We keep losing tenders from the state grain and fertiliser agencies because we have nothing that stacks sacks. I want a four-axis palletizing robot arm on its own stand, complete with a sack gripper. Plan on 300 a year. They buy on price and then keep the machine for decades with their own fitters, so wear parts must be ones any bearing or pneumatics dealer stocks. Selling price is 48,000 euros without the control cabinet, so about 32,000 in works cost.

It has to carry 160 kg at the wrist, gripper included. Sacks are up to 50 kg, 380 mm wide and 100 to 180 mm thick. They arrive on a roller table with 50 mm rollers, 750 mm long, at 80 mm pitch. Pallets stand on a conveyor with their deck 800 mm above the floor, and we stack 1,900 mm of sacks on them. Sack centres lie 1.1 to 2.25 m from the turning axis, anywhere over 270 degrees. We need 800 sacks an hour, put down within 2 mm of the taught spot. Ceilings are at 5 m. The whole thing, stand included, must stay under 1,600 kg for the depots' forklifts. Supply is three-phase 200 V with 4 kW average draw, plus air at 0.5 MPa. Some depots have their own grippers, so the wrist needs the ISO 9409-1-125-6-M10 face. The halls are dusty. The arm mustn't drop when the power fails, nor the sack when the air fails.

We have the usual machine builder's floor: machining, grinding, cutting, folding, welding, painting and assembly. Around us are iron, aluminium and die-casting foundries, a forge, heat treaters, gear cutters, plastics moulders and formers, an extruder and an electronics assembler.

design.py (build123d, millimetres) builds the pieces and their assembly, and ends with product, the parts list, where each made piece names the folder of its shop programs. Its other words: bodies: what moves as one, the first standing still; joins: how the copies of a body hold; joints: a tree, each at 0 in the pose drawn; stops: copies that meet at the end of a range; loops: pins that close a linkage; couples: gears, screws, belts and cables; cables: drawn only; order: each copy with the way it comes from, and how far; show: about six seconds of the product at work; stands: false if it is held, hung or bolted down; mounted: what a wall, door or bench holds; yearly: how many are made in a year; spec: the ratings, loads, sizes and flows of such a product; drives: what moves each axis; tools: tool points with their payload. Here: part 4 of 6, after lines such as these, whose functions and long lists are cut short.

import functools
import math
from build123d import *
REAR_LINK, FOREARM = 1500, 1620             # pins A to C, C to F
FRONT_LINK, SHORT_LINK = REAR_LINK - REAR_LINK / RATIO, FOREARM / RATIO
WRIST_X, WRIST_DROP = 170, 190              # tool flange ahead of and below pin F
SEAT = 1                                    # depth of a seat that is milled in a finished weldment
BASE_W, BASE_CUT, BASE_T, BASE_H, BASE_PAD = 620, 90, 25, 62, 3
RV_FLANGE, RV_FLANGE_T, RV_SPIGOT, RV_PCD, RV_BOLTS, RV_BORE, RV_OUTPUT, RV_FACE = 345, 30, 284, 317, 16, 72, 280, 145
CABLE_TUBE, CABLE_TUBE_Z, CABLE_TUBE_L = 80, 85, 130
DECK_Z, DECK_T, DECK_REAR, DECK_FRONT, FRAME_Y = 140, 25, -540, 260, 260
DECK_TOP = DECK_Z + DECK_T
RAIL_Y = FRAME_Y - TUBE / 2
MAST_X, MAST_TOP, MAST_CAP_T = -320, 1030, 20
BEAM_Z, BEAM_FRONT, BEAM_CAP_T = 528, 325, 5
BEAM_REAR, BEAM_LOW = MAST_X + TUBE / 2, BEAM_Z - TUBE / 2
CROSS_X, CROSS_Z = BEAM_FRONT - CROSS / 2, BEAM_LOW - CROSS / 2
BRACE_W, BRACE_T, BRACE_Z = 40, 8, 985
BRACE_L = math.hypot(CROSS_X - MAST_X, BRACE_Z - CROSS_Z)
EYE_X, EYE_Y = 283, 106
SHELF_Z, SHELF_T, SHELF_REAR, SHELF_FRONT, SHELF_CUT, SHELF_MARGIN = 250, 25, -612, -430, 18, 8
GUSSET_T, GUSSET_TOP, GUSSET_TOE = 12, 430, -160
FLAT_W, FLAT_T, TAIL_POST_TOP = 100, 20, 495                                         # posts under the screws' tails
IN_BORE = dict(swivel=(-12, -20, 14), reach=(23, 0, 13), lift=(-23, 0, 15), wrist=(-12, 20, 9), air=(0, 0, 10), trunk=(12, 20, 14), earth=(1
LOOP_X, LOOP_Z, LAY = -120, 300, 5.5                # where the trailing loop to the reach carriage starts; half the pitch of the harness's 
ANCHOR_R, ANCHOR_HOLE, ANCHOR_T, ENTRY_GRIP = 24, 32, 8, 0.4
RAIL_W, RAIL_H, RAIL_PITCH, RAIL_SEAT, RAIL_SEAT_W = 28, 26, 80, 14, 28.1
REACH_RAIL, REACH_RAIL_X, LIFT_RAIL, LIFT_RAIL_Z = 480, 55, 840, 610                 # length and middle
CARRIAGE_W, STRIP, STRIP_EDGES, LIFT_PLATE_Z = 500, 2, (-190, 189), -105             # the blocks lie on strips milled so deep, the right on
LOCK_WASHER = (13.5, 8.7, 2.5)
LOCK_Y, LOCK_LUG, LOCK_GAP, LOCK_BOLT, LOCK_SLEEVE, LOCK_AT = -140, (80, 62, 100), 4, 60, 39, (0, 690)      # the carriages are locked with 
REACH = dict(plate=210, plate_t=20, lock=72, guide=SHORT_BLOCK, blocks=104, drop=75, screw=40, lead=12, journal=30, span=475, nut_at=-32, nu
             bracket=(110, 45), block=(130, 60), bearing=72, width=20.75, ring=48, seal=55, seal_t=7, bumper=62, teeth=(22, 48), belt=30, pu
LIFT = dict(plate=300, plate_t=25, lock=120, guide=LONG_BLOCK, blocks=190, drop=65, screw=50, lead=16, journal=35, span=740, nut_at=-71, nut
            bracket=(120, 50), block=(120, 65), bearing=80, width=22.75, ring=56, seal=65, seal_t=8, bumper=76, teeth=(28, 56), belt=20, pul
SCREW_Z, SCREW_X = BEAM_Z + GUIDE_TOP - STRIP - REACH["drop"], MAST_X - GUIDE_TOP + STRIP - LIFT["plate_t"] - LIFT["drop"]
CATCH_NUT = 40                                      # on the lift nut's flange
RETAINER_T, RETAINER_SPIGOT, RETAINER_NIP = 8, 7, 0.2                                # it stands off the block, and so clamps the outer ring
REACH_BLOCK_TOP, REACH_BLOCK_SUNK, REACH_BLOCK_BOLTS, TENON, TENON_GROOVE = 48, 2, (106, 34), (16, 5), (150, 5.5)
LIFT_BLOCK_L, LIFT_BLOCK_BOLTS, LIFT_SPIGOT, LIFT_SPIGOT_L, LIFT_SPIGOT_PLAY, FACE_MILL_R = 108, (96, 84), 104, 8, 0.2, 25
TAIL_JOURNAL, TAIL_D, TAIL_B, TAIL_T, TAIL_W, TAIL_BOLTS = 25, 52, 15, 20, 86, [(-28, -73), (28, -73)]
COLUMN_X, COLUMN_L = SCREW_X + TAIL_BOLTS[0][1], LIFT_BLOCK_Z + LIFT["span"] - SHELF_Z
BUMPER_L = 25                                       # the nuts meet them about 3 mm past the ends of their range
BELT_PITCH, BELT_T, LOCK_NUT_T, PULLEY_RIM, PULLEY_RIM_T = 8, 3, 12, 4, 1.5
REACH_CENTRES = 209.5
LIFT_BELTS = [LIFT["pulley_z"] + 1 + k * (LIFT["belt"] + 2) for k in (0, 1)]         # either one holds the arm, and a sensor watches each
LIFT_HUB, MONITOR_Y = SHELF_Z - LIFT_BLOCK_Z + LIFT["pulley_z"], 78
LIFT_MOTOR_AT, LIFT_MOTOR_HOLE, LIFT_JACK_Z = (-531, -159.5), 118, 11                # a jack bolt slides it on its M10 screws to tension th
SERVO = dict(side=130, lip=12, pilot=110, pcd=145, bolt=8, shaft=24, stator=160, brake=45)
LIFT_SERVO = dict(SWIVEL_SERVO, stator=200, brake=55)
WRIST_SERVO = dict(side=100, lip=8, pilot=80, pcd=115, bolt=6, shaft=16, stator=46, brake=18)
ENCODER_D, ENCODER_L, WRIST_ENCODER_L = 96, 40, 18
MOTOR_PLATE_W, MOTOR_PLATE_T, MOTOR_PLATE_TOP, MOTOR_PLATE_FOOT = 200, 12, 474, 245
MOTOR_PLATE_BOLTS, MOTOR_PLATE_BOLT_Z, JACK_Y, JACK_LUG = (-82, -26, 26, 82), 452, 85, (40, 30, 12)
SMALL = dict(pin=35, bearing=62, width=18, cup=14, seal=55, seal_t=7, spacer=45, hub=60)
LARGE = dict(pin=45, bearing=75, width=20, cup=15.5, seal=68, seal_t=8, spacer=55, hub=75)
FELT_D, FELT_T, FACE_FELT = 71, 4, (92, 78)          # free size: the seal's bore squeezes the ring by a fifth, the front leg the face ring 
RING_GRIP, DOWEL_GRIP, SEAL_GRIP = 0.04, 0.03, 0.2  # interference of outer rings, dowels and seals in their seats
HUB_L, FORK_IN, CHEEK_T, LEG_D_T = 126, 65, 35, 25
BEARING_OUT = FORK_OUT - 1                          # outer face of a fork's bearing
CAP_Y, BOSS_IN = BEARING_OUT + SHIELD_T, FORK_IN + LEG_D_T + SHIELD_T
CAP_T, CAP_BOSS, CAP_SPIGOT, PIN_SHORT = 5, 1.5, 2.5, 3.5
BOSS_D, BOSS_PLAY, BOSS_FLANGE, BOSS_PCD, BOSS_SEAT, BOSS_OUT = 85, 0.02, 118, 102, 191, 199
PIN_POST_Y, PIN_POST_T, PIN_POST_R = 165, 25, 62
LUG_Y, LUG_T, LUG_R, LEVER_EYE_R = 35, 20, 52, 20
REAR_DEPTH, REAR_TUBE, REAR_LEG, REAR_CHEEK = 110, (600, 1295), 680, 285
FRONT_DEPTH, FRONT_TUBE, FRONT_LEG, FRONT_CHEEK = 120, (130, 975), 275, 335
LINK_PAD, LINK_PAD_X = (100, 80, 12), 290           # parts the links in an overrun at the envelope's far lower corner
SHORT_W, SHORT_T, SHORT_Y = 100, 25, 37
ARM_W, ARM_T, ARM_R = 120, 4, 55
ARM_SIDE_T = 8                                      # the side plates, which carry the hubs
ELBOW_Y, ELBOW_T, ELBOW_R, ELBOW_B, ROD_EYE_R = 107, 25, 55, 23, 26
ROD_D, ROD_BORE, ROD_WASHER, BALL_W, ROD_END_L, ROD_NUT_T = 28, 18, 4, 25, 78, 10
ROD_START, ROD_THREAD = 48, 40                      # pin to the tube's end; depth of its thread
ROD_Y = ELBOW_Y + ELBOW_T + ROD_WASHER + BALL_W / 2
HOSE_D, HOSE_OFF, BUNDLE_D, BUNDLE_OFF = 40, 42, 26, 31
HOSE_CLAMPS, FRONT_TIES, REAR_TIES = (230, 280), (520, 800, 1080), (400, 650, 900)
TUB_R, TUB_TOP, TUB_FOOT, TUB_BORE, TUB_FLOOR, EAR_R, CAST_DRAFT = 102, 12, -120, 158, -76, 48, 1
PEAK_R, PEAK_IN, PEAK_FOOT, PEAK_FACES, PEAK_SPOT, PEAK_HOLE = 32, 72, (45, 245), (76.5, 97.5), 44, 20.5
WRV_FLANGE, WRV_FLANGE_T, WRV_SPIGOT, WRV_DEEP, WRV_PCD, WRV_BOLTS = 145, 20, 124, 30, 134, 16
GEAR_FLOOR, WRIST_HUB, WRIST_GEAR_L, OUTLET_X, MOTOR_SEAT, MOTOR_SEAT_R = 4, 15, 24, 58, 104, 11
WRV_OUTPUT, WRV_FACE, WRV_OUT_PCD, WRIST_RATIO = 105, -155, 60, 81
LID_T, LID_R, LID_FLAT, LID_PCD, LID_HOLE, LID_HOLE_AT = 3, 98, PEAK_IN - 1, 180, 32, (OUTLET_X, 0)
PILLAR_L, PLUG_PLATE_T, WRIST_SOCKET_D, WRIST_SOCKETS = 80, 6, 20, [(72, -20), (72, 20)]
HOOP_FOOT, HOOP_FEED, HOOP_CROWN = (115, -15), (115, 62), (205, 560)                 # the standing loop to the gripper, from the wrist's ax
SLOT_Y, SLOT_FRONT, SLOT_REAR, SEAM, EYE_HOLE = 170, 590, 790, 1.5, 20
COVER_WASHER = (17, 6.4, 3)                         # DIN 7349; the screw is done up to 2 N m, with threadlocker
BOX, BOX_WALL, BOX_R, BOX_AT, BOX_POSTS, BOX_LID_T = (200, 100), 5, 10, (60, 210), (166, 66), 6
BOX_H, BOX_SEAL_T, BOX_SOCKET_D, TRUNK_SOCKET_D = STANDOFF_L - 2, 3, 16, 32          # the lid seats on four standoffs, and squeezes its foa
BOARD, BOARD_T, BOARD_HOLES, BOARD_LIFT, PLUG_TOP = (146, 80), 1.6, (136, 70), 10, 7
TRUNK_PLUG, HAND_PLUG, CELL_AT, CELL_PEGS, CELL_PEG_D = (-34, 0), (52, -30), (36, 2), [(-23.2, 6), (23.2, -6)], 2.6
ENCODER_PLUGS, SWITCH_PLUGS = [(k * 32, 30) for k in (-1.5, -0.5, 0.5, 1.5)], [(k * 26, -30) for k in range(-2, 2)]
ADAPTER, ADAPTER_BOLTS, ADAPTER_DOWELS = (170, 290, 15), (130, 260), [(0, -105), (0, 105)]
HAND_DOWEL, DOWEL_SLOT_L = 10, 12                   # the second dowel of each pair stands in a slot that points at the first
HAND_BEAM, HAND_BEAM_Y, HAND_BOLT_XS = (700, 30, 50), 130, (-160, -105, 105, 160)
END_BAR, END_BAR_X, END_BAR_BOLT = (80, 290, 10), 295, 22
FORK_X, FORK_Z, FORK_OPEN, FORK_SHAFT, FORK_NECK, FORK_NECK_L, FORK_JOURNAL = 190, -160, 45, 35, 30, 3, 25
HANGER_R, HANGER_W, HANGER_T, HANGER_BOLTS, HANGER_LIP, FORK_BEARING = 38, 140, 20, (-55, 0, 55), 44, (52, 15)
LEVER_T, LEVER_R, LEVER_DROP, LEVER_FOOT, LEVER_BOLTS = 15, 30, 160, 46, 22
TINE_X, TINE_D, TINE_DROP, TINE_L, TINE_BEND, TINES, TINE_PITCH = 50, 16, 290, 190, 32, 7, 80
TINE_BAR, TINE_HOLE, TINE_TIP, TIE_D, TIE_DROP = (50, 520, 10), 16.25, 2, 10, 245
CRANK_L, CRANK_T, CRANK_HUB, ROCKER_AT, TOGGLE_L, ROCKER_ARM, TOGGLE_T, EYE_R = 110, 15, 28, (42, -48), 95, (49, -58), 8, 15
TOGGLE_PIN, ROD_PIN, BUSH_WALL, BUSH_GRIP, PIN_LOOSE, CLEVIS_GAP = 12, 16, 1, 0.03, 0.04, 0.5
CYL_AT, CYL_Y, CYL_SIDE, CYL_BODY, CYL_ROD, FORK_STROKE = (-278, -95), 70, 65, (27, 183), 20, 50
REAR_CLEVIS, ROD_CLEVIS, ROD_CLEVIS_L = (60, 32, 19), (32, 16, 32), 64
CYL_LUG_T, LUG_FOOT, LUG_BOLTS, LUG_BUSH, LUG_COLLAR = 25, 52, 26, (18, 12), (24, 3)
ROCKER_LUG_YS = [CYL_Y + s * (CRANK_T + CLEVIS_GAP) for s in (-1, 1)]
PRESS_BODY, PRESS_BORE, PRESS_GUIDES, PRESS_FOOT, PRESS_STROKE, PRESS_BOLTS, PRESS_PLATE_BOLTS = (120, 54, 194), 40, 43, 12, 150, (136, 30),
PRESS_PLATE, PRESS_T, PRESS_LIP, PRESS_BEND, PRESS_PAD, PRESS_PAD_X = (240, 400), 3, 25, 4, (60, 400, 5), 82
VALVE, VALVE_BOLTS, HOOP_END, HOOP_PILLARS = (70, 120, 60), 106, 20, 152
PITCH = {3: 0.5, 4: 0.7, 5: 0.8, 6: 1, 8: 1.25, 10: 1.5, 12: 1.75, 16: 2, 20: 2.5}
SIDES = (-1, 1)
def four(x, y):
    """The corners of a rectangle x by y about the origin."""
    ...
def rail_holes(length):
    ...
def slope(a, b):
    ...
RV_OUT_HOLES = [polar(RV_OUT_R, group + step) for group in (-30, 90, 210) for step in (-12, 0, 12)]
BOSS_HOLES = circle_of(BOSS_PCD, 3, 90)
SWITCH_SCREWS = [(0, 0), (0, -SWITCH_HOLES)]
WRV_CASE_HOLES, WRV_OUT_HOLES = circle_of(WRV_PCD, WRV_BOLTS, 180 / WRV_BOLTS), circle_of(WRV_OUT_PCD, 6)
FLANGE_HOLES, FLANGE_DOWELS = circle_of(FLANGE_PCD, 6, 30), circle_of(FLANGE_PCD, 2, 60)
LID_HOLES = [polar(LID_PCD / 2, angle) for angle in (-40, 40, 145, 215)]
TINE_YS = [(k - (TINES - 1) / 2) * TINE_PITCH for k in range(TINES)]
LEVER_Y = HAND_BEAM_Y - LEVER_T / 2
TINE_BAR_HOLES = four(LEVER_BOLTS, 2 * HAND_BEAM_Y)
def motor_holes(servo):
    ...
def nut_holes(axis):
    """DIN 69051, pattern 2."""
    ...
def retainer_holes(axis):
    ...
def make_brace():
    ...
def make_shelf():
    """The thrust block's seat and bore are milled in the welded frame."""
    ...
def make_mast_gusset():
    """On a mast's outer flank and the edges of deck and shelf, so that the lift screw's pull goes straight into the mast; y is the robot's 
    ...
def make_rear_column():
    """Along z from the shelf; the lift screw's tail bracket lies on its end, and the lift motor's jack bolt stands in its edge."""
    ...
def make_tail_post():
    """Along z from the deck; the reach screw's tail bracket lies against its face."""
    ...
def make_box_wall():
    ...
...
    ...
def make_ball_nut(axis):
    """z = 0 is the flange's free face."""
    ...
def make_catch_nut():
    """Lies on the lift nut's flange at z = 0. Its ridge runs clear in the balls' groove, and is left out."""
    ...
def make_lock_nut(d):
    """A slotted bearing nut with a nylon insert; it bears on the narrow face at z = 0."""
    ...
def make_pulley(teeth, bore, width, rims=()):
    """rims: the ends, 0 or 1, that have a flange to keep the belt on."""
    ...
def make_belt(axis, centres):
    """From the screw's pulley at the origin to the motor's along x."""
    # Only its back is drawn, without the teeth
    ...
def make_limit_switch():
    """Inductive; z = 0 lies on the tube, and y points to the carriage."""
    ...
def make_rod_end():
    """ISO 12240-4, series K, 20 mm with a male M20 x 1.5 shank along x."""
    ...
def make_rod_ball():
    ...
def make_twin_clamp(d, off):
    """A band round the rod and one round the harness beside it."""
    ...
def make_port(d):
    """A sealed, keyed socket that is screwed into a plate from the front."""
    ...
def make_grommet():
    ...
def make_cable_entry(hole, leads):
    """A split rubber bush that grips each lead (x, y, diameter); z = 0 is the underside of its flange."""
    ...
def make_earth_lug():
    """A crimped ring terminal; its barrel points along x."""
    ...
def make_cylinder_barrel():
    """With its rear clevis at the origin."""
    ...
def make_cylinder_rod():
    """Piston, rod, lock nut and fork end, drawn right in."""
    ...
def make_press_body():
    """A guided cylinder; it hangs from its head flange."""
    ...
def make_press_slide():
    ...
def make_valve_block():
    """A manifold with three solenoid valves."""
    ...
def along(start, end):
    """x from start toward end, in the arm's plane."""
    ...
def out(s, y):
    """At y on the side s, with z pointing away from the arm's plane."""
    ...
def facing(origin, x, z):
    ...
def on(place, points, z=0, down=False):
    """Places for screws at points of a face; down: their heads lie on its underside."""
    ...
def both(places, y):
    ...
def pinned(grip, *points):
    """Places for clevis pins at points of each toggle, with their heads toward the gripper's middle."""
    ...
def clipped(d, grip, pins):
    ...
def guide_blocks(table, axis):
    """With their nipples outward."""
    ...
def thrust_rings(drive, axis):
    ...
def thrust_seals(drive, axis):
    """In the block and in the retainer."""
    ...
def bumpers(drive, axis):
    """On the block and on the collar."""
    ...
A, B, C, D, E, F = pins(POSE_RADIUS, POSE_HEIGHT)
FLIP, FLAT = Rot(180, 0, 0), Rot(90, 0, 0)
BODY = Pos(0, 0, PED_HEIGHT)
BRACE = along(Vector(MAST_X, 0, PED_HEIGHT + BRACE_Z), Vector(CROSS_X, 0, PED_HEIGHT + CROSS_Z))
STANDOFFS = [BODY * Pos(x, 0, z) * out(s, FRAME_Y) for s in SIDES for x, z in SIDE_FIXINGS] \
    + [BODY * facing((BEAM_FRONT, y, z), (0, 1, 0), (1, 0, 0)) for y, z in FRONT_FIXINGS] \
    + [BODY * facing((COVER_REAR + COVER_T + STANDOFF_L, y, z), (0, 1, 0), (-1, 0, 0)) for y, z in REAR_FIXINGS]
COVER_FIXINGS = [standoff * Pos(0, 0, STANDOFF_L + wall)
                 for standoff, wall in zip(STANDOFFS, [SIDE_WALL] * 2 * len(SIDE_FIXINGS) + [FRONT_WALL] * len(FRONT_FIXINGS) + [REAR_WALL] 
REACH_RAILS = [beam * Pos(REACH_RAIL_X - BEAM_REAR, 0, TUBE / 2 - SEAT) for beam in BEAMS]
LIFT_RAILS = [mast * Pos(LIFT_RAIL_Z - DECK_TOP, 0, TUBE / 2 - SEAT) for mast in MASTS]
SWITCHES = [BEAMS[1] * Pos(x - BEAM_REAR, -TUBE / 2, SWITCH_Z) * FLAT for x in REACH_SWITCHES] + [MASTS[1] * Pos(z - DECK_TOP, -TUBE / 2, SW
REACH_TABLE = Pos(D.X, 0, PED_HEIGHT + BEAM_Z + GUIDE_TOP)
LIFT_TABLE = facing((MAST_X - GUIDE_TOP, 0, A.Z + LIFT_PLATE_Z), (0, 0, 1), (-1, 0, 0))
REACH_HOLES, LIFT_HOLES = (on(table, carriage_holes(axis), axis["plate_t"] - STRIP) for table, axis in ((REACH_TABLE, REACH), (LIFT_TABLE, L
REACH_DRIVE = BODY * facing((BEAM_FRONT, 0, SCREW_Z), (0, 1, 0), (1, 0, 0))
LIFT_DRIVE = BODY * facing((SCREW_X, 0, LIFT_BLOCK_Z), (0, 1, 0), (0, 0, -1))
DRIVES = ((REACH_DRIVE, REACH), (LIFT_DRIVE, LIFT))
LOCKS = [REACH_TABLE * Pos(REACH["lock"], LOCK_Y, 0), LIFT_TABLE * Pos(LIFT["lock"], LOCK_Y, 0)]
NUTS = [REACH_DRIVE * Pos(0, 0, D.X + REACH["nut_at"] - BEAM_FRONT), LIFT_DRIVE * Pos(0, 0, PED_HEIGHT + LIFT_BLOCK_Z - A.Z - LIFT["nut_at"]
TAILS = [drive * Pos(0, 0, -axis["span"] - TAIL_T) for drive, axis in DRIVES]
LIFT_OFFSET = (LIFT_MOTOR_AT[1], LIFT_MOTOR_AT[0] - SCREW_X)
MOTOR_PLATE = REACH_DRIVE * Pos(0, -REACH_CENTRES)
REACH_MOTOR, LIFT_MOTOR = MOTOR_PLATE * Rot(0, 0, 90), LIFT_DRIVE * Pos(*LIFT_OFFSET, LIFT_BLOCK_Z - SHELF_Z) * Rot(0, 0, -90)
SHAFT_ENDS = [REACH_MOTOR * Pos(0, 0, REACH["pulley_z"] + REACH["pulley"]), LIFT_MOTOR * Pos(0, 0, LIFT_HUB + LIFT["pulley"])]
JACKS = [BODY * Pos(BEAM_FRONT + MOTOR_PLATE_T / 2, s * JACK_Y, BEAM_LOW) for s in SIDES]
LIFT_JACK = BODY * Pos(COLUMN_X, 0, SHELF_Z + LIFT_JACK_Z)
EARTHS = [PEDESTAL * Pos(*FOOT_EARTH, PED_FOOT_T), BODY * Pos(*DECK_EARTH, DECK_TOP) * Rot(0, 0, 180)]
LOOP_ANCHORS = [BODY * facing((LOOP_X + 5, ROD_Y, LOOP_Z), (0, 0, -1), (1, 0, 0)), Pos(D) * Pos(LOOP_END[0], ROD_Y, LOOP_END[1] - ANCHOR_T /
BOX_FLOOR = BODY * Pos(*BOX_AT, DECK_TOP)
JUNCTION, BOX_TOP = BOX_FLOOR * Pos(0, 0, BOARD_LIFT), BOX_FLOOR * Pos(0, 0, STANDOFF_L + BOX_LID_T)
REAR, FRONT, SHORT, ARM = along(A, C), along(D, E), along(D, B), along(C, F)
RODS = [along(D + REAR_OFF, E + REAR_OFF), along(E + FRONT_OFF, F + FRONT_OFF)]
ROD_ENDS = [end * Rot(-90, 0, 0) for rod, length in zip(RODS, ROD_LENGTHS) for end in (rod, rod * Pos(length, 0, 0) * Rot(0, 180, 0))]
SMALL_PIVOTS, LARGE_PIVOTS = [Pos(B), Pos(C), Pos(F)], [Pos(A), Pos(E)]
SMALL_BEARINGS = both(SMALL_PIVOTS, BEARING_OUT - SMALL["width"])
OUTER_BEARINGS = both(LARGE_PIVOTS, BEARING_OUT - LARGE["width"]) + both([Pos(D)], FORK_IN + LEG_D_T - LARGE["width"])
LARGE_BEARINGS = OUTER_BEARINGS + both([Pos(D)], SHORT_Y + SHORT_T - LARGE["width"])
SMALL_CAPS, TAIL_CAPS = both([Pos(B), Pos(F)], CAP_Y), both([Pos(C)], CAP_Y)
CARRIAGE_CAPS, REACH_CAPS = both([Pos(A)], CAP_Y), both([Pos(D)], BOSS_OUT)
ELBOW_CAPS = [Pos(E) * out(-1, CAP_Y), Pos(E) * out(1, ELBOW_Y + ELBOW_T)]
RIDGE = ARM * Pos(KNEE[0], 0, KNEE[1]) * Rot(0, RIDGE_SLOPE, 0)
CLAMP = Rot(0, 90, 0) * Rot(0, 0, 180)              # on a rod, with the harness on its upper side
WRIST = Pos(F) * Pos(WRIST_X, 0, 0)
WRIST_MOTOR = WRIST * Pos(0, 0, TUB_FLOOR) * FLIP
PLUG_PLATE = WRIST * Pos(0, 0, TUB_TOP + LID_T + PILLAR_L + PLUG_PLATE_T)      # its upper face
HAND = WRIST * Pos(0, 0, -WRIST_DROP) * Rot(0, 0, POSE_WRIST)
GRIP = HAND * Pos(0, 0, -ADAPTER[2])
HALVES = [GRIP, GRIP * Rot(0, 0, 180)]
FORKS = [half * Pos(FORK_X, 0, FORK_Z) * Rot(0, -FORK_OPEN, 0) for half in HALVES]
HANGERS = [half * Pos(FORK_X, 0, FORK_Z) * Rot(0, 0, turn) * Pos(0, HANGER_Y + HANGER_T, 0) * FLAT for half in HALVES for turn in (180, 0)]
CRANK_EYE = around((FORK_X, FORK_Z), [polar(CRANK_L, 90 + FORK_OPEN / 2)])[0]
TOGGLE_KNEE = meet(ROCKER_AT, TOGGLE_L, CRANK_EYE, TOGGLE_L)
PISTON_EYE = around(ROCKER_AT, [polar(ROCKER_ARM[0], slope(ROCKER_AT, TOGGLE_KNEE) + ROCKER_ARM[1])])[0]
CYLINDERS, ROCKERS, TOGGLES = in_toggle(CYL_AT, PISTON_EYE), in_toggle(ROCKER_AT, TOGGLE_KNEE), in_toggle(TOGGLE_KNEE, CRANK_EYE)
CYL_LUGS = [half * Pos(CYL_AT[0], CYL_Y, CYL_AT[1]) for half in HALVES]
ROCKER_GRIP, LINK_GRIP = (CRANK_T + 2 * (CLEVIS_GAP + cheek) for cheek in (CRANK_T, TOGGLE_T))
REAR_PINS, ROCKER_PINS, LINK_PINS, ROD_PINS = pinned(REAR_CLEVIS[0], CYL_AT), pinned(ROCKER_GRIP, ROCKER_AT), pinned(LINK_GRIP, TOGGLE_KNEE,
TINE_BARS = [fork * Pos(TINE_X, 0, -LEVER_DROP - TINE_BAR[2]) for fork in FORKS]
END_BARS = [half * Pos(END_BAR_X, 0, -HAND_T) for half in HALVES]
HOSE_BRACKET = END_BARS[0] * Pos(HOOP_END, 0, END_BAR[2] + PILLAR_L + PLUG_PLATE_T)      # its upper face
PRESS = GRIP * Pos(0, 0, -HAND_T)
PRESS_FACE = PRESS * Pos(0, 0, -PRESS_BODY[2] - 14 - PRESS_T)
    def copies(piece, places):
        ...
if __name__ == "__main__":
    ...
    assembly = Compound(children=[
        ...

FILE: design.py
        *copies(make_mast_gusset(), [BODY * Pos(0, y, 0) * FLAT for y in (-FRAME_Y, FRAME_Y + GUSSET_T)]),  # Mast gusset
        BODY * Pos(0, 0, SHELF_Z - SHELF_T) * make_shelf(),  # Shelf-1
        BODY * Pos(COLUMN_X, 0, SHELF_Z) * make_rear_column(),  # Rear column-1
        BODY * Pos(BEAM_FRONT - REACH["span"] - TAIL_T - FLAT_T / 2, 0, DECK_TOP) * make_tail_post(),  # Tail post-1
        *copies(make_standoff(), STANDOFFS + on(BOX_FLOOR, four(*BOX_POSTS))),  # Standoff
        *copies(make_loop_anchor(), LOOP_ANCHORS),  # Loop anchor
        *copies(make_cable_entry(ANCHOR_HOLE, [(x, y, 10) for x, y in four(2 * LAY, 2 * LAY)]), [anchor * Pos(0, 0, ANCHOR_T) for anchor in LOOP_ANCHORS] + on(PLUG_PLATE, [HOOP_FEED])),  # Loop bush
        BODY * Pos(0, 0, CABLE_TUBE_Z + CABLE_TUBE_L) * make_cable_entry(RV_BORE, IN_BORE.values()),  # Deck bush-1
        *copies(make_earth_lug(), EARTHS),  # Earth lug
        *copies(make_cap_screw(6, 12), [earth * Pos(0, 0, 1) for earth in EARTHS]),  # Earth screw
        *copies(make_brace(), both([BRACE], FRAME_Y)),  # Brace
        *copies(make_hex_bolt(10, 25, 16, 6.4), [p for brace in both([BRACE], FRAME_Y) for p in on(brace, [(0, 0), (BRACE_L, 0)], BRACE_T)]),  # Brace bolt
        *copies(make_eye_bolt(), [BODY * Pos(x, s * y, z) for x, y, z in ((MAST_X, RAIL_Y, MAST_TOP + MAST_CAP_T), (EYE_X, EYE_Y, BEAM_LOW)) for s in SIDES]),  # Lifting eye
        *copies(make_rail(REACH_RAIL), REACH_RAILS),  # Reach rail
        *copies(make_rail(LIFT_RAIL), LIFT_RAILS),  # Lift rail
        *copies(make_cap_screw(8, 25), [rail * Pos(x, 0, RAIL_SEAT) for rails, length in ((REACH_RAILS, REACH_RAIL), (LIFT_RAILS, LIFT_RAIL)) for rail in rails for x in rail_holes(length)]),  # Rail screw
        *copies(make_guide_block(REACH["guide"]), guide_blocks(REACH_TABLE, REACH)),  # Reach guide block
        *copies(make_guide_block(LIFT["guide"]), guide_blocks(LIFT_TABLE, LIFT)),  # Lift guide block
        *copies(make_ring(*LOCK_WASHER), REACH_HOLES + LIFT_HOLES),  # Carriage washer
        *copies(make_cap_screw(8, 30), [hole * Pos(0, 0, LOCK_WASHER[2]) for hole in REACH_HOLES]),  # Carriage screw
        *copies(make_cap_screw(8, 35), [hole * Pos(0, 0, LOCK_WASHER[2]) for hole in LIFT_HOLES]),  # Lift carriage screw
        *copies(make_locking_sleeve(), [lock * Pos(0, 0, axis["plate_t"] - STRIP) for lock, axis in zip(LOCKS, (REACH, LIFT))]),  # Locking sleeve
        *copies(make_hex_bolt(20, LOCK_BOLT, 30, 12.5), [lock * Pos(0, 0, axis["plate_t"] - STRIP + LOCK_SLEEVE) for lock, axis in zip(LOCKS, (REACH, LIFT))]),  # Locking bolt
        *copies(make_limit_switch(), SWITCHES),  # Limit switch
        *copies(make_cap_screw(4, 25), [p for switch in SWITCHES for p in on(switch, SWITCH_SCREWS, 16)]),  # Switch screw
        JUNCTION * make_junction_board(),  # Junction board-1
        *copies(make_ring(6, 3.2, BOARD_LIFT), on(JUNCTION, four(*BOARD_HOLES), -BOARD_LIFT)),  # Board spacer
        *copies(make_cap_screw(3, 16), on(JUNCTION, four(*BOARD_HOLES), BOARD_T)),  # Board screw
        BOX_FLOOR * facing((0, 0, 0), (0, 0, 1), (0, 1, 0)) * make_box_wall(),  # Box wall-1
        BOX_FLOOR * Pos(0, 0, BOX_H) * make_box_seal(),  # Box seal-1
        BOX_TOP * Pos(0, 0, -BOX_LID_T) * make_box_lid(),  # Box lid-1
        *copies(make_cap_screw(6, 16), on(BOX_TOP, four(*BOX_POSTS))),  # Box screw
        *copies(make_port(BOX_SOCKET_D), on(BOX_TOP, ENCODER_PLUGS + SWITCH_PLUGS + [HAND_PLUG])),  # Box socket
        *copies(make_port(TRUNK_SOCKET_D), on(BOX_TOP, [TRUNK_PLUG])),  # Trunk socket

        REACH_TABLE * make_reach_plate(),  # Reach plate-1
        Pos(D) * out(-1, BOSS_SEAT + SEAT - PIN_POST_T) * make_pin_post(),  # Pin post-1
        Pos(D) * Pos(0, PIN_POST_Y + PIN_POST_T, 0) * FLAT * make_lever_post(),  # Lever post-1
        *copies(make_pin_boss(), both([Pos(D)], BOSS_IN)),  # Pin boss
        *copies(make_cap_screw(8, 25), on(REACH_CAPS[0], BOSS_HOLES)),  # Boss screw
        LIFT_TABLE * make_lift_plate(),  # Lift plate-1
        *copies(make_lift_lug(), [Pos(A) * Pos(0, y, 0) * FLAT for y in (-LUG_Y, LUG_Y + LUG_T)]),  # Lift lug
        NUTS[0] * Pos(0, 0, REACH["flange_t"]) * Rot(0, 180, 0) * make_nut_bracket(),  # Nut bracket-1
        NUTS[1] * Pos(0, 0, LIFT["flange_t"]) * Rot(0, 180, 0) * make_lift_bracket(),  # Lift bracket-1
        REACH_DRIVE * make_ball_screw(REACH),  # Reach screw-1
        LIFT_DRIVE * make_ball_screw(LIFT),  # Lift screw-1

        NUTS[0] * make_ball_nut(REACH),  # Reach nut-1
        NUTS[1] * make_ball_nut(LIFT),  # Lift nut-1
        NUTS[1] * make_catch_nut(),  # Catch nut-1
        *copies(make_cap_screw(8, 35), on(NUTS[0], nut_holes(REACH), down=True)),  # Nut screw
        *copies(make_cap_screw(10, 80), on(NUTS[1], nut_holes(LIFT), -CATCH_NUT, down=True)),  # Lift nut screw
        REACH_DRIVE * make_reach_block(),  # Reach thrust block-1
        LIFT_DRIVE * make_lift_block(),  # Lift thrust block-1
        *copies(make_cap_screw(12, 120), on(BODY * Pos(CROSS_X, 0), four(*REACH_BLOCK_BOLTS[::-1]), SCREW_Z + REACH_BLOCK_TOP)),  # Reach block screw
        *copies(make_cap_screw(10, 80), on(LIFT_DRIVE, four(*LIFT_BLOCK_BOLTS), -LIFT["block"][1], down=True)),  # Lift block screw
        *copies(make_ring(REACH["ring"], REACH["journal"], REACH["width"]), thrust_rings(*DRIVES[0])),  # Thrust inner ring
        *copies(make_ring(REACH["bearing"], REACH["ring"] + 0.1, REACH["width"]), thrust_rings(*DRIVES[0])),  # Thrust outer ring
        *copies(make_ring(LIFT["ring"], LIFT["journal"], LIFT["width"]), thrust_rings(*DRIVES[1])),  # Lift inner ring
        *copies(make_ring(LIFT["bearing"], LIFT["ring"] + 0.1, LIFT["width"]), thrust_rings(*DRIVES[1])),  # Lift outer ring
        *copies(make_ring(REACH["seal"] + SEAL_GRIP, REACH["screw"], REACH["seal_t"]), thrust_seals(*DRIVES[0])),  # Screw seal
        *copies(make_ring(LIFT["seal"] + SEAL_GRIP, LIFT["screw"], LIFT["seal_t"]), thrust_seals(*DRIVES[1])),  # Lift seal
        REACH_DRIVE * Pos(0, 0, RETAINER_NIP) * make_retainer(),  # Retainer-1
        LIFT_DRIVE * Pos(0, 0, RETAINER_NIP) * make_lift_retainer(),  # Lift retainer-1
        *copies(make_cap_screw(6, 20), [p for drive, axis in DRIVES for p in on(drive, retainer_holes(axis), RETAINER_NIP + RETAINER_T)]),  # Retainer screw
        REACH_DRIVE * Pos(0, 0, -RETAINER_SPIGOT) * make_pulley_sleeve(),  # Pulley sleeve-1
        LIFT_DRIVE * Pos(0, 0, -RETAINER_SPIGOT) * make_lift_sleeve(),  # Lift sleeve-1
        REACH_DRIVE * Pos(0, 0, REACH["pulley_z"]) * make_pulley(REACH["teeth"][1], REACH["journal"], REACH["pulley"]),  # Reach screw pulley-1
        LIFT_DRIVE * Pos(0, 0, LIFT["pulley_z"]) * make_pulley(LIFT["teeth"][1], LIFT["journal"], LIFT["pulley"], [1]),  # Lift screw pulley-1
        REACH_DRIVE * make_screw_key(REACH),  # Screw key-1
        LIFT_DRIVE * make_screw_key(LIFT),  # Lift key-1
        REACH_DRIVE * Pos(0, 0, REACH["pulley_z"] + REACH["pulley"]) * make_lock_nut(REACH["journal"]),  # Lock nut-1
        LIFT_DRIVE * Pos(0, 0, LIFT["pulley_z"] + LIFT["pulley"]) * make_lock_nut(LIFT["journal"]),  # Lift lock nut-1
        *copies(make_tail_bracket(), TAILS),  # Tail bracket
        *copies(make_cap_screw(10, 35), on(TAILS[0], TAIL_BOLTS, TAIL_T) + on(TAILS[1], TAIL_BOLTS, down=True)),  # Tail screw
        *copies(make_ring(33.6, TAIL_JOURNAL, TAIL_B), [tail * Pos(0, 0, TAIL_T - TAIL_B) for tail in TAILS]),  # Tail inner ring
        *copies(make_ring(TAIL_D, 33.7, TAIL_B), [tail * Pos(0, 0, TAIL_T - TAIL_B) for tail in TAILS]),  # Tail outer ring
        TAILS[0] * Pos(0, 0, TAIL_T) * make_stop_collar(),  # Stop collar-1
        TAILS[1] * Pos(0, 0, TAIL_T) * make_lift_collar(),  # Lift collar-1
        *copies(make_lock_nut(TAIL_JOURNAL), [tail * Pos(0, 0, TAIL_T - TAIL_B) * FLIP for tail in TAILS]),  # Tail nut
        *copies(make_ring(REACH["bumper"], REACH["screw"] + 2, BUMPER_L), bumpers(*DRIVES[0])),  # Screw bumper
        *copies(make_ring(LIFT["bumper"], LIFT["screw"] + 2, BUMPER_L), bumpers(*DRIVES[1])),  # Lift bumper
        MOTOR_PLATE * make_motor_plate(),  # Motor plate-1
        *copies(make_ring(20, 10.5, 2), [BODY * facing((BEAM_FRONT + MOTOR_PLATE_T, y, MOTOR_PLATE_BOLT_Z), (0, 1, 0), (1, 0, 0)) for y in MOTOR_PLATE_BOLTS]),  # Plate washer
        *copies(make_cap_screw(10, 30), [BODY * facing((BEAM_FRONT + MOTOR_PLATE_T + 2, y, MOTOR_PLATE_BOLT_Z), (0, 1, 0), (1, 0, 0)) for y in MOTOR_PLATE_BOLTS]),  # Plate screw
        *copies(make_hex_bolt(8, 50, 13, 5.3), [jack * Pos(0, 0, MOTOR_PLATE_TOP - BEAM_LOW + 50) for jack in JACKS]),  # Jack screw
        LIFT_JACK * out(-1, -LIFT_MOTOR_AT[1] - LIFT_SERVO["side"] / 2 - 5.3) * make_hex_bolt(8, 25, 13, 5.3),  # Lift jack screw-1
        *copies(make_hex_nut(8, 13, 6.8), [jack * Pos(0, 0, JACK_LUG[2]) for jack in JACKS] + [LIFT_JACK * out(-1, FLAT_W / 2)]),  # Jack nut
        REACH_MOTOR * make_servo_stator(SERVO),  # Servo stator-1
        REACH_MOTOR * make_servo_rotor(SERVO, REACH["pulley_z"], REACH["pulley_z"] + REACH["pulley"] - 1),  # Servo rotor-1
        REACH_MOTOR * make_servo_brake(SERVO),  # Servo brake-1
        REACH_MOTOR * make_servo_encoder(SERVO, ENCODER_L),  # Servo encoder-1
        *copies(make_cap_screw(8, 25), on(REACH_MOTOR, motor_holes(SERVO), -SERVO["lip"], down=True)),  # Servo screw
        LIFT_MOTOR * make_servo_stator(LIFT_SERVO),  # Lift stator-1
        LIFT_MOTOR * make_servo_rotor(LIFT_SERVO, LIFT_HUB, LIFT_HUB + LIFT["pulley"] - 1),  # Lift rotor-1
        LIFT_MOTOR * make_servo_brake(LIFT_SERVO),  # Lift brake-1
        LIFT_MOTOR * make_servo_encoder(LIFT_SERVO, ENCODER_L),  # Lift encoder-1
        *copies(make_ring(20, 10.5, 2), on(LIFT_MOTOR, motor_holes(LIFT_SERVO), -LIFT_SERVO["lip"], down=True)),  # Lift motor washer
        *copies(make_cap_screw(10, 40), on(LIFT_MOTOR, motor_holes(LIFT_SERVO), -LIFT_SERVO["lip"] - 2, down=True)),  # Lift motor screw
        REACH_MOTOR * Pos(0, 0, REACH["pulley_z"]) * make_pulley(REACH["teeth"][0], SERVO["shaft"], REACH["pulley"], [0, 1]),  # Reach motor pulley-1
        LIFT_MOTOR * Pos(0, 0, LIFT_HUB) * make_pulley(LIFT["teeth"][0], LIFT_SERVO["shaft"], LIFT["pulley"], [0, 1]),  # Lift motor pulley-1
        *copies(make_shaft_washer(), SHAFT_ENDS),  # Shaft washer
        *copies(make_cap_screw(8, 20), [end * Pos(0, 0, 5) for end in SHAFT_ENDS]),  # Shaft screw
        REACH_DRIVE * Pos(0, 0, REACH["pulley_z"] + 1) * Rot(0, 0, -90) * make_belt(REACH, REACH_CENTRES),  # Reach belt-1
        *copies(make_belt(LIFT, math.hypot(*LIFT_OFFSET)), [LIFT_DRIVE * Pos(0, 0, z) * Rot(0, 0, slope((0, 0), LIFT_OFFSET)) for z in LIFT_BELTS]),  # Lift belt

        REAR * Pos(REAR_TUBE[0], 0, 0) * make_rear_tube(),  # Rear tube-1
        *copies(make_rear_leg(), both([REAR], FORK_IN)),  # Rear leg
        *copies(make_rear_cheek(), both([along(C, A)], FORK_IN)),  # Rear cheek
        *copies(make_rear_end(), [REAR * Pos(x, 0, 0) * Rot(0, 90 * s, 0) for x, s in zip(REAR_TUBE, SIDES)]),  # Rear end
        FRONT * Pos(FRONT_TUBE[0], 0, 0) * make_front_tube(),  # Front tube-1
        FRONT * Pos(LINK_PAD_X, 0, FRONT_DEPTH / 2) * make_pad(LINK_PAD),  # Link pad-1
        *copies(make_front_leg(), both([FRONT], FORK_IN)),  # Front leg
        *copies(make_front_cheek(), both([along(E, D)], FORK_IN)),  # Front cheek
        FRONT * Pos(FRONT_TUBE[1], 0, 0) * Rot(0, 90, 0) * make_front_end(),  # Front end-1
        FRONT * Pos(FRONT_TUBE[0], 0, 0) * Rot(0, -45, 0) * make_mitre_end(),  # Mitre end-1
        *copies(make_short_plate(), both([SHORT], SHORT_Y)),  # Short plate
        *copies(make_arm_side(), [ARM * Pos(0, y, 0) * FLAT for y in (ARM_SIDE_T - ARM_W / 2, ARM_W / 2)]),  # Forearm side
        *copies(make_arm_ring(), [ARM * Pos(x, ARM_W / 2 - ARM_SIDE_T, 0) * FLAT for x in (0, FOREARM)]),  # Forearm ring
        ARM * Pos(0, 0, -ARM_R - ARM_T) * make_arm_belly(),  # Forearm belly-1
        RIDGE * make_arm_ridge(),  # Forearm ridge-1
        RIDGE * facing((RIDGE_L, 0, 0), (0, 1, 0), (1, 0, 0)) * make_ridge_end(),  # Ridge end-1
        ARM * Pos(FOREARM, 0, ARM_R) * make_arm_nose(),  # Forearm nose-1
        ARM * Pos(TAIL_START[0], 0, TAIL_START[1]) * Rot(0, -TAIL_SLOPE, 0) * make_arm_tail(),  # Forearm tail-1
        *copies(make_small_hub(), [pivot * out(1, -HUB_L / 2) for pivot in SMALL_PIVOTS]),  # Small hub
        *copies(make_large_hub(), [pivot * out(1, -HUB_L / 2) for pivot in LARGE_PIVOTS]),  # Large hub
        *copies(make_small_pin(), [pivot * out(1, PIN_SHORT - BEARING_OUT) for pivot in SMALL_PIVOTS]),  # Small pin
        Pos(A) * out(1, PIN_SHORT - BEARING_OUT) * make_lift_pin(),  # Lift pin-1
        Pos(E) * out(1, PIN_SHORT - BEARING_OUT) * make_elbow_pin(),  # Elbow pin-1
        Pos(D) * out(1, PIN_SHORT - BOSS_OUT) * make_reach_pin(),  # Reach pin-1
        *copies(make_cone(SMALL), SMALL_BEARINGS),  # Small cone
        *copies(make_cup(SMALL), SMALL_BEARINGS),  # Small cup
        *copies(make_cone(LARGE), LARGE_BEARINGS),  # Large cone
        *copies(make_cup(LARGE), LARGE_BEARINGS),  # Large cup
        *copies(make_small_spacer(), both(SMALL_PIVOTS, HUB_L / 2)),  # Small spacer
        *copies(make_large_spacer(), both(LARGE_PIVOTS, HUB_L / 2)),  # Large spacer
        *copies(make_seal(SMALL), both(SMALL_PIVOTS, FORK_IN)),  # Small seal
        *copies(make_seal(LARGE), both(LARGE_PIVOTS, FORK_IN)),  # Large seal
        *copies(make_ring(FELT_D, LARGE["spacer"], FELT_T), both([Pos(D)], SHORT_Y)),  # Pivot felt
        *copies(make_ring(*FACE_FELT, FELT_T), both([Pos(D)], SHORT_Y + SHORT_T)),  # Face felt
        *copies(make_shield(SMALL), [bearing * Pos(0, 0, SMALL["width"]) for bearing in SMALL_BEARINGS]),  # Small shield
        *copies(make_shield(LARGE), [bearing * Pos(0, 0, LARGE["width"]) for bearing in OUTER_BEARINGS]),  # Large shield
        *copies(make_leg_spacer(), both([Pos(D)], SHORT_Y + SHORT_T)),  # Leg spacer
        Pos(D) * out(1, LARGE["width"] - SHORT_Y - SHORT_T) * make_centre_spacer(),  # Centre spacer-1
        Pos(E) * out(1, CAP_Y) * make_elbow_spacer(),  # Elbow spacer-1
        *copies(make_small_cap(), SMALL_CAPS),  # Small cap
        *copies(make_tail_cap(), TAIL_CAPS),  # Tail cap
        *copies(make_carriage_cap(), CARRIAGE_CAPS),  # Carriage cap
        *copies(make_elbow_cap(), ELBOW_CAPS),  # Elbow cap
        *copies(make_reach_cap(), REACH_CAPS),  # Reach cap
        *copies(make_grease_bolt(12, 25, 18, 7.5), [cap * Pos(0, 0, CAP_BOSS + CAP_T) for cap in SMALL_CAPS + TAIL_CAPS + CARRIAGE_CAPS + ELBOW_CAPS]),  # Cap screw
        *copies(make_grease_bolt(16, 30, 24, 10), [cap * Pos(0, 0, CAP_BOSS + CAP_T) for cap in REACH_CAPS]),  # Reach cap screw

        Pos(E) * out(1, ELBOW_Y) * make_elbow_plate(),  # Elbow plate-1
        Pos(E) * out(1, ELBOW_Y + ELBOW_T - ELBOW_B) * make_ring(58, LARGE["pin"], ELBOW_B),  # Elbow inner ring-1
        Pos(E) * out(1, ELBOW_Y + ELBOW_T - ELBOW_B) * make_ring(LARGE["bearing"], 58.1, ELBOW_B),  # Elbow outer ring-1
        RODS[0] * Pos(ROD_START, 0, 0) * Rot(0, 90, 0) * make_rear_rod(),  # Rear rod-1
        RODS[1] * Pos(ROD_START, 0, 0) * Rot(0, 90, 0) * make_front_rod(),  # Front rod-1
        *copies(make_rod_end(), ROD_ENDS),  # Rod end
        *copies(make_rod_ball(), ROD_ENDS),  # Rod ball
        *copies(make_hex_nut(20, 30, ROD_NUT_T), [end * facing((ROD_START - ROD_NUT_T, 0, 0), (0, 1, 0), (1, 0, 0)) for end in ROD_ENDS]),  # Rod nut
        *copies(make_rod_washer(), [ROD_ENDS[0] * Pos(0, 0, BALL_W / 2)] + [end * Pos(0, 0, -BALL_W / 2 - ROD_WASHER) for end in ROD_ENDS[1:3]]),  # Rod washer
        ROD_ENDS[3] * Pos(0, 0, PEAK_FACES[1] - ROD_Y) * make_rod_spacer(),  # Rod spacer-1
        *copies(make_cap_screw(20, 50, 11), [end * Pos(0, 0, BALL_W / 2) for end in (ROD_ENDS[0] * FLIP, *ROD_ENDS[1:3])]),  # Rod screw
        ROD_ENDS[3] * Pos(0, 0, BALL_W / 2) * make_cap_screw(20, 110, 11),  # Peak screw-1
        ROD_ENDS[3] * Pos(0, 0, PEAK_FACES[0] - ROD_Y) * FLIP * make_stop_nut(20, 30),  # Peak nut-1
        *copies(make_twin_clamp(HOSE_D, HOSE_OFF), [RODS[1] * Pos(x, 0, 0) * CLAMP for x in HOSE_CLAMPS] + [RODS[0] * Pos(FRONT_LINK - HOSE_CLAMPS[0], 0, 0) * CLAMP]),  # Hose clamp
        *copies(make_twin_clamp(BUNDLE_D, BUNDLE_OFF), [rod * Pos(x, 0, 0) * CLAMP for rod, ties in zip(RODS, (REAR_TIES, FRONT_TIES)) for x in ties]),  # Harness clamp

        Pos(F) * make_wrist_housing(),  # Wrist housing-1
        WRIST * Pos(0, 0, TUB_TOP) * make_wrist_lid(),  # Wrist lid-1
        WRIST * Pos(*LID_HOLE_AT, TUB_TOP) * make_grommet(),  # Grommet-1
        *copies(make_pillar(), on(WRIST, LID_HOLES[:2], TUB_TOP + LID_T) + on(END_BARS[0], PILLAR_HOLES, END_BAR[2])),  # Pillar
        PLUG_PLATE * Pos(0, 0, -PLUG_PLATE_T) * make_plug_plate(),  # Plug plate-1
        *copies(make_port(WRIST_SOCKET_D), on(PLUG_PLATE, WRIST_SOCKETS)),  # Wrist socket
        *copies(make_cable_entry(ANCHOR_HOLE, [(0, 0, BUNDLE_D)]), on(PLUG_PLATE, [HOOP_FOOT]) + [HOSE_BRACKET]),  # Sleeve bush
        *copies(make_cap_screw(5, 12), on(WRIST, LID_HOLES[2:], TUB_TOP + LID_T) + on(PLUG_PLATE, LID_HOLES[:2]) + on(HOSE_BRACKET * Pos(-HOOP_END, 0), PILLAR_HOLES)),  # Lid screw
        WRIST_MOTOR * make_servo_stator(WRIST_SERVO),  # Wrist stator-1
        WRIST_MOTOR * make_servo_rotor(WRIST_SERVO, WRIST_HUB, WRIST_HUB + WRIST_GEAR_L - 1),  # Wrist rotor-1
        WRIST_MOTOR * make_servo_brake(WRIST_SERVO),  # Wrist brake-1
        WRIST_MOTOR * make_servo_encoder(WRIST_SERVO, WRIST_ENCODER_L),  # Wrist encoder-1
        *copies(make_cap_screw(6, 20), on(WRIST_MOTOR, motor_holes(WRIST_SERVO), -WRIST_SERVO["lip"], down=True)),  # Wrist motor screw
        WRIST_MOTOR * Pos(0, 0, WRIST_HUB) * make_input_gear(30, WRIST_GEAR_L, WRIST_SERVO, 5),  # Wrist input gear-1
        WRIST_MOTOR * Pos(0, 0, WRIST_HUB + WRIST_GEAR_L + GEAR_FLOOR) * make_cap_screw(5, 16),  # Wrist gear screw-1
        WRIST * Pos(0, 0, TUB_FOOT) * make_wrist_case(),  # Wrist reducer case-1
        *copies(make_cap_screw(6, 35), on(WRIST, WRV_CASE_HOLES, TUB_FOOT - WRV_FLANGE_T, down=True)),  # Wrist case screw
        HAND * Pos(0, 0, WRIST_DROP + TUB_FOOT) * make_wrist_output(),  # Wrist reducer output-1
        HAND * make_tool_flange(),  # Tool flange-1
        *copies(make_cap_screw(8, 40), on(HAND, WRV_OUT_HOLES, 10, down=True)),  # Flange screw

        BODY * out(-1, SLOT_Y) * make_right_cover(),  # Right cover-1
        BODY * Rot(0, 0, 180) * out(-1, SLOT_Y) * make_left_cover(),  # Left cover-1
        BODY * make_front_panel(),  # Front panel-1
        BODY * make_rear_panel(),  # Rear panel-1
        *copies(make_ring(*COVER_WASHER), COVER_FIXINGS),  # Cover washer
        *copies(make_button_screw(16), [fixing * Pos(0, 0, COVER_WASHER[2]) for fixing in COVER_FIXINGS]),  # Cover screw

        GRIP * make_adapter_plate(),  # Adapter plate-1
        *copies(make_cap_screw(12, 50), on(HAND, four(*ADAPTER_BOLTS))),  # Adapter screw
        PRESS * make_hand_plate(),  # Hand plate-1
        *copies(make_dowel(HAND_DOWEL, 30), on(GRIP, FLANGE_DOWELS) + on(PRESS, ADAPTER_DOWELS)),  # Hand dowel
        *copies(make_cap_screw(10, 30), on(GRIP, FLANGE_HOLES, down=True)),  # Hand screw
        *copies(make_hand_beam(), [PRESS * Pos(0, s * HAND_BEAM_Y) for s in SIDES]),  # Hand beam
        *copies(make_cap_screw(8, 30), on(GRIP, HAND_BEAM_BOLTS)),  # Beam screw
        *copies(make_end_bar(), END_BARS),  # End bar
        *copies(make_cap_screw(8, 25), [p for bar in END_BARS for p in on(bar, END_BAR_HOLES + CYL_LUG_HOLES, END_BAR[2])]),  # End bar screw
        END_BARS[0] * Pos(0, 0, END_BAR[2]) * make_valve_block(),  # Valve block-1
        *copies(make_cap_screw(5, 35), on(END_BARS[0], [(0, s * VALVE_BOLTS / 2) for s in SIDES], END_BAR[2] + 25)),  # Valve screw
        HOSE_BRACKET * Pos(0, 0, -PLUG_PLATE_T) * make_hose_bracket(),  # Hose bracket-1
        *copies(make_hanger(), HANGERS),  # Hanger
        *copies(make_cap_screw(12, 45), [p for hanger in HANGERS for p in on(hanger, HANGER_HOLES, down=True)]),  # Hanger screw
        *copies(make_ring(33.6, FORK_JOURNAL, FORK_BEARING[1]), [hanger * Pos(0, 0, HANGER_T - FORK_BEARING[1]) for hanger in HANGERS]),  # Fork inner ring
        *copies(make_ring(FORK_BEARING[0], 33.7, FORK_BEARING[1]), [hanger * Pos(0, 0, HANGER_T - FORK_BEARING[1]) for hanger in HANGERS]),  # Fork outer ring
        *copies(make_fork_shaft(), [fork * FLAT for fork in FORKS]),  # Fork shaft
        *copies(make_fork_lever(), [fork * Pos(0, y, 0) * FLAT for fork in FORKS for y in (-LEVER_Y, LEVER_Y + LEVER_T)]),  # Fork lever
        *copies(make_fork_crank(), [fork * Rot(0, FORK_OPEN / 2, 0) * Pos(0, CYL_Y + CRANK_T / 2, 0) * FLAT for fork in FORKS]),  # Fork crank
        *copies(make_tine_bar(), TINE_BARS),  # Tine bar
        *copies(make_cap_screw(8, 25), [p for bar in TINE_BARS for p in on(bar, TINE_BAR_HOLES, down=True)]),  # Tine bar screw
        *copies(make_tine(), [bar * Pos(0, y, TINE_BAR[2]) for bar in TINE_BARS for y in TINE_YS]),  # Tine
        *copies(make_tie_rod(), [fork * Pos(TINE_X + (TINE_D + TIE_D) / 2, 0, -TIE_DROP) * FLAT for fork in FORKS]),  # Tie rod
        *copies(make_cylinder_lug(), [lug * Pos(0, CYL_LUG_T / 2, 0) * FLAT for lug in CYL_LUGS]),  # Cylinder lug
        *copies(make_lug_bush(), both(CYL_LUGS, CYL_LUG_T / 2)),  # Lug bush
        *copies(make_rocker_lug(), [half * Pos(ROCKER_AT[0], y + CRANK_T / 2, ROCKER_AT[1]) * FLAT for half in HALVES for y in ROCKER_LUG_YS]),  # Rocker lug
        *copies(make_countersunk_screw(25), on(GRIP, ROCKER_LUG_HOLES)),  # Lug screw
        *copies(make_rocker(), [rocker * Pos(0, CRANK_T / 2, 0) * FLAT for rocker in ROCKERS]),  # Rocker
        *copies(make_toggle_link(), [toggle * Pos(0, y, 0) * FLAT for toggle in TOGGLES for y in (TOGGLE_T - LINK_GRIP / 2, LINK_GRIP / 2)]),  # Toggle link
        *copies(make_bush(TOGGLE_PIN), pinned(-CRANK_T, ROCKER_AT, TOGGLE_KNEE, CRANK_EYE)),  # Toggle bush
        *copies(make_bush(ROD_PIN), pinned(-CRANK_T, PISTON_EYE)),  # Piston bush
        *copies(make_cylinder_barrel(), CYLINDERS),  # Fork cylinder
        *copies(make_cylinder_rod(), CYLINDERS),  # Fork piston
        *copies(make_clevis_pin(TOGGLE_PIN, REAR_CLEVIS[0]), REAR_PINS),  # Clevis pin

        *copies(make_clevis_pin(TOGGLE_PIN, ROCKER_GRIP), ROCKER_PINS),  # Rocker pin
        *copies(make_clevis_pin(TOGGLE_PIN, LINK_GRIP), LINK_PINS),  # Link pin
        *copies(make_clevis_pin(ROD_PIN, ROD_CLEVIS[0]), ROD_PINS),  # Piston pin
        *copies(make_clip(TOGGLE_PIN), [p for grip, pins in ((REAR_CLEVIS[0], REAR_PINS), (ROCKER_GRIP, ROCKER_PINS), (LINK_GRIP, LINK_PINS)) for p in clipped(TOGGLE_PIN, grip, pins)]),  # Pin clip
        *copies(make_clip(ROD_PIN), clipped(ROD_PIN, ROD_CLEVIS[0], ROD_PINS)),  # Piston clip
        PRESS * make_press_body(),  # Press cylinder-1
        PRESS * make_press_slide(),  # Press piston-1
        *copies(make_cap_screw(8, 25), on(PRESS, four(*PRESS_BOLTS), -PRESS_FOOT, down=True)),  # Press cylinder screw
        PRESS_FACE * make_press_plate(),  # Press plate-1
        *copies(make_pad(PRESS_PAD), on(PRESS_FACE, [(s * PRESS_PAD_X, 0) for s in SIDES], down=True)),  # Press pad
        *copies(make_button_screw(12), on(PRESS_FACE, four(*PRESS_PLATE_BOLTS), down=True)),  # Press plate screw
    ])

# ======== Product
def nr(name, first, last=None):
    """The names of a piece's copies from first to last."""
    return [f"{name}-{k}" for k in range(first, (last or first) + 1)]


def one(*names):
    return [f"{name}-1" for name in names]


def made(name, material, finish):
    return name, {"folder": name.lower().replace(" ", "_"), "material": material, "finish": finish}


def bought(name, what, finish=None, material=None, grams=None, threads=None, **more):
    facts = {"bought": what, "finish": finish, "material": material, "grams": grams, "threads": threads, **more}
    return name, {key: value for key, value in facts.items() if value}


def thread(d, start, end, male=False, pitch=None):
    return {"male": male, "d": d, "pitch": pitch or PITCH[d], "from": list(start), "to": list(end)}


def tapped(d, at, z0, z1):
    return [thread(d, (x, y, z0), (x, y, z1)) for x, y in at]


def spot(place, x=0, y=0, z=0):
    return [round(v, 3) for v in (place * Pos(x, y, z)).position]


def way(place, x=0, y=0, z=1):
    return [round(v, 6) for v in ((place * Pos(x, y, z)).position - place.position).normalized()]


def screw_ends(axis):
    head, tail = axis["pulley_z"] + axis["pulley"], -axis["span"] - TAIL_B
    return [thread(d, (0, 0, z + s * (LOCK_NUT_T + 3)), (0, 0, z - s * 3), True, 1.5) for d, z, s in ((axis["journal"], head, 1), (TAIL_JOURNAL, tail, -1))]


def shaft_end(d, z):
    return tapped(d, [(0, 0)], z - 1, z - 21)


def shank(d, z0, z1, pitch=None):
    return [thread(d, (0, 0, z0), (0, 0, z1), True, pitch)]


CREAM, BLUE, WHITE, GREY, BLACK = "#e4dcb9 paint", "#1d3b85 paint", "#e2e4e6 paint", "#6f716e paint", "#1b1b1d paint"
S235, S355, C45, ALLOY, ALU = "mild steel S235", "structural steel S355", "steel C45", "alloy steel 42CrMo4", "aluminium 6061-T6"
SWIVEL_REDUCER, WRIST_REDUCER = "hollow cycloidal reducer RV-200C, 34.86:1, with centre gear and pinion, 110:28", "cycloidal reducer RV-20E, 81:1"
MOTOR, SWIVEL_MOTOR_NAME, LIFT_MOTOR_NAME, WRIST_MOTOR_NAME = (f"{kind} 200 V {rating}, 24 V brake, absolute encoder, thermal protector" for kind, rating in (
    ("AC servo motor", "3 kW, 14.3 N m, up to 4000 rpm"), ("oil-sealed AC servo motor", "2.9 kW, 18.6 N m"), ("AC servo motor", "4.4 kW, 28.4 N m"), ("flat oil-sealed AC servo motor", "750 W, 2.4 N m")))
REACH_GUIDE, LIFT_GUIDE = (f"linear guide {axis['guide']['kind']}, {rail} mm rail with two blocks and grease nipples" for axis, rail in ((REACH, REACH_RAIL), (LIFT, LIFT_RAIL)))
REACH_SCREW, LIFT_SCREW = ("ball screw {screw}x{lead}, {span} mm, with flanged nut, wipers and grease nipple".format(**axis) for axis in (REACH, LIFT))
LIFT_SCREW += ", and a steel catch nut on the nut's flange"
FORK_CYLINDER = f"cushioned air cylinder ISO 15552 50x{FORK_STROKE} with clevises, throttles and reed switches"
PRESS_CYLINDER = f"guided air cylinder {PRESS_BORE}x{PRESS_STROKE} with throttles and reed switches"
STEEL, RUBBER, URETHANE = dict(finish="steel", material="steel"), dict(finish="black rubber", material="rubber NBR"), dict(finish="#26262a plastic", material="TPU")

PIECES = dict([
    *[made(name, S235, WHITE) for name in ("Pedestal foot", "Pedestal side", "Pedestal corner", "Pedestal top")],
    *[made(name, "steel DC01", GREY) for name in ("Pedestal panel", "Socket panel")],
    made("Base", "cast iron", BLUE),
    *[made(name, S235, BLUE) for name in ("Loop anchor", "Mast", "Mast cap", "Front post", "Rail beam", "Beam cap", "Cross beam", "Jack lug", "Shelf leg", "Rear column",
                                          "Tail post", "Standoff", "Brace", "Motor plate", "Tail bracket", "Reach plate", "Pin post", "Lever post", "Lift lug", "Cross rib", "Box wall", "Locking lug",
                                          "Nut bracket", "Lift bracket", "Elbow plate", "Rear rod", "Front rod")],
    *[made(name, S355, BLUE) for name in ("Deck", "Stop foot", "Stop post", "Swivel dog", "Shelf", "Mast gusset", "Lift plate", "Centre spacer", "Fork shaft", "Fork lever", "Fork crank")],
    *[made(name, S235, CREAM) for name in ("Rear leg", "Rear cheek", "Rear end", "Front leg", "Front cheek", "Front end", "Mitre end", "Short plate", "Forearm side", "Forearm ring",
                                           "Forearm belly", "Forearm ridge", "Ridge end", "Forearm nose", "Forearm tail", "Rod spacer")],
    *[made(name, S355, CREAM) for name in ("Rear tube", "Front tube", "Small hub", "Large hub")],
    *[made(name, ALLOY, BLUE) for name in ("Tail cap", "Elbow cap")], *[made(name, ALLOY, BLACK) for name in ("Small cap", "Carriage cap", "Reach cap")],
    *[made(name, ALLOY, "blackened steel") for name in ("Stop collar", "Lift collar")],
    *[made(name, C45, "blackened steel") for name in ("Reach thrust block", "Lift thrust block", "Retainer", "Lift retainer", "Pulley sleeve", "Lift sleeve", "Shaft washer",
                                                      "Small spacer", "Large spacer", "Leg spacer", "Elbow spacer", "Rod washer", "Pin boss", "Locking sleeve")],
    *[made(name, ALLOY, "steel") for name in ("Small pin", "Lift pin", "Elbow pin", "Reach pin")],
    made("Wrist housing", "aluminium A356", CREAM), made("Wrist lid", "aluminium 5052-H32", CREAM), made("Tool flange", C45, CREAM),
    *[made(name, "PC", "#e9e1c3 plastic") for name in ("Right cover", "Left cover", "Front panel", "Rear panel")],
    made("Junction board", "FR4", "green"),
    *[made(name, ALU, CREAM) for name in ("Hand plate", "Adapter plate")], *[made(name, S355, "zinc steel") for name in ("Cylinder lug", "Rocker lug", "Rocker", "Toggle link")],
    *[made(name, ALU, "aluminium") for name in ("Hand beam", "End bar", "Hanger", "Gear case", "Cable tube", "Box lid", "Plug plate", "Hose bracket")],
    *[made(name, "stainless steel 304", "stainless steel") for name in ("Tine bar", "Tine", "Tie rod", "Press plate")],

    bought("Swivel reducer case", SWIVEL_REDUCER, BLACK, "steel", 21000),
    bought("Swivel reducer output", SWIVEL_REDUCER, BLACK, "steel", 30000, tapped(12, RV_OUT_HOLES, RV_FACE - BASE_H, RV_FACE - BASE_H - 26)),
    bought("Centre gear", SWIVEL_REDUCER, grams=5300, **STEEL), bought("Swivel input gear", SWIVEL_REDUCER, grams=400, **STEEL),
    bought("Wrist reducer case", WRIST_REDUCER, CREAM, "steel", 1900),
    bought("Wrist reducer output", WRIST_REDUCER, grams=2700, threads=tapped(8, WRV_OUT_HOLES, WRV_FACE - TUB_FOOT, WRV_FACE - TUB_FOOT + 18), **STEEL),
    bought("Wrist input gear", WRIST_REDUCER, grams=100, **STEEL),
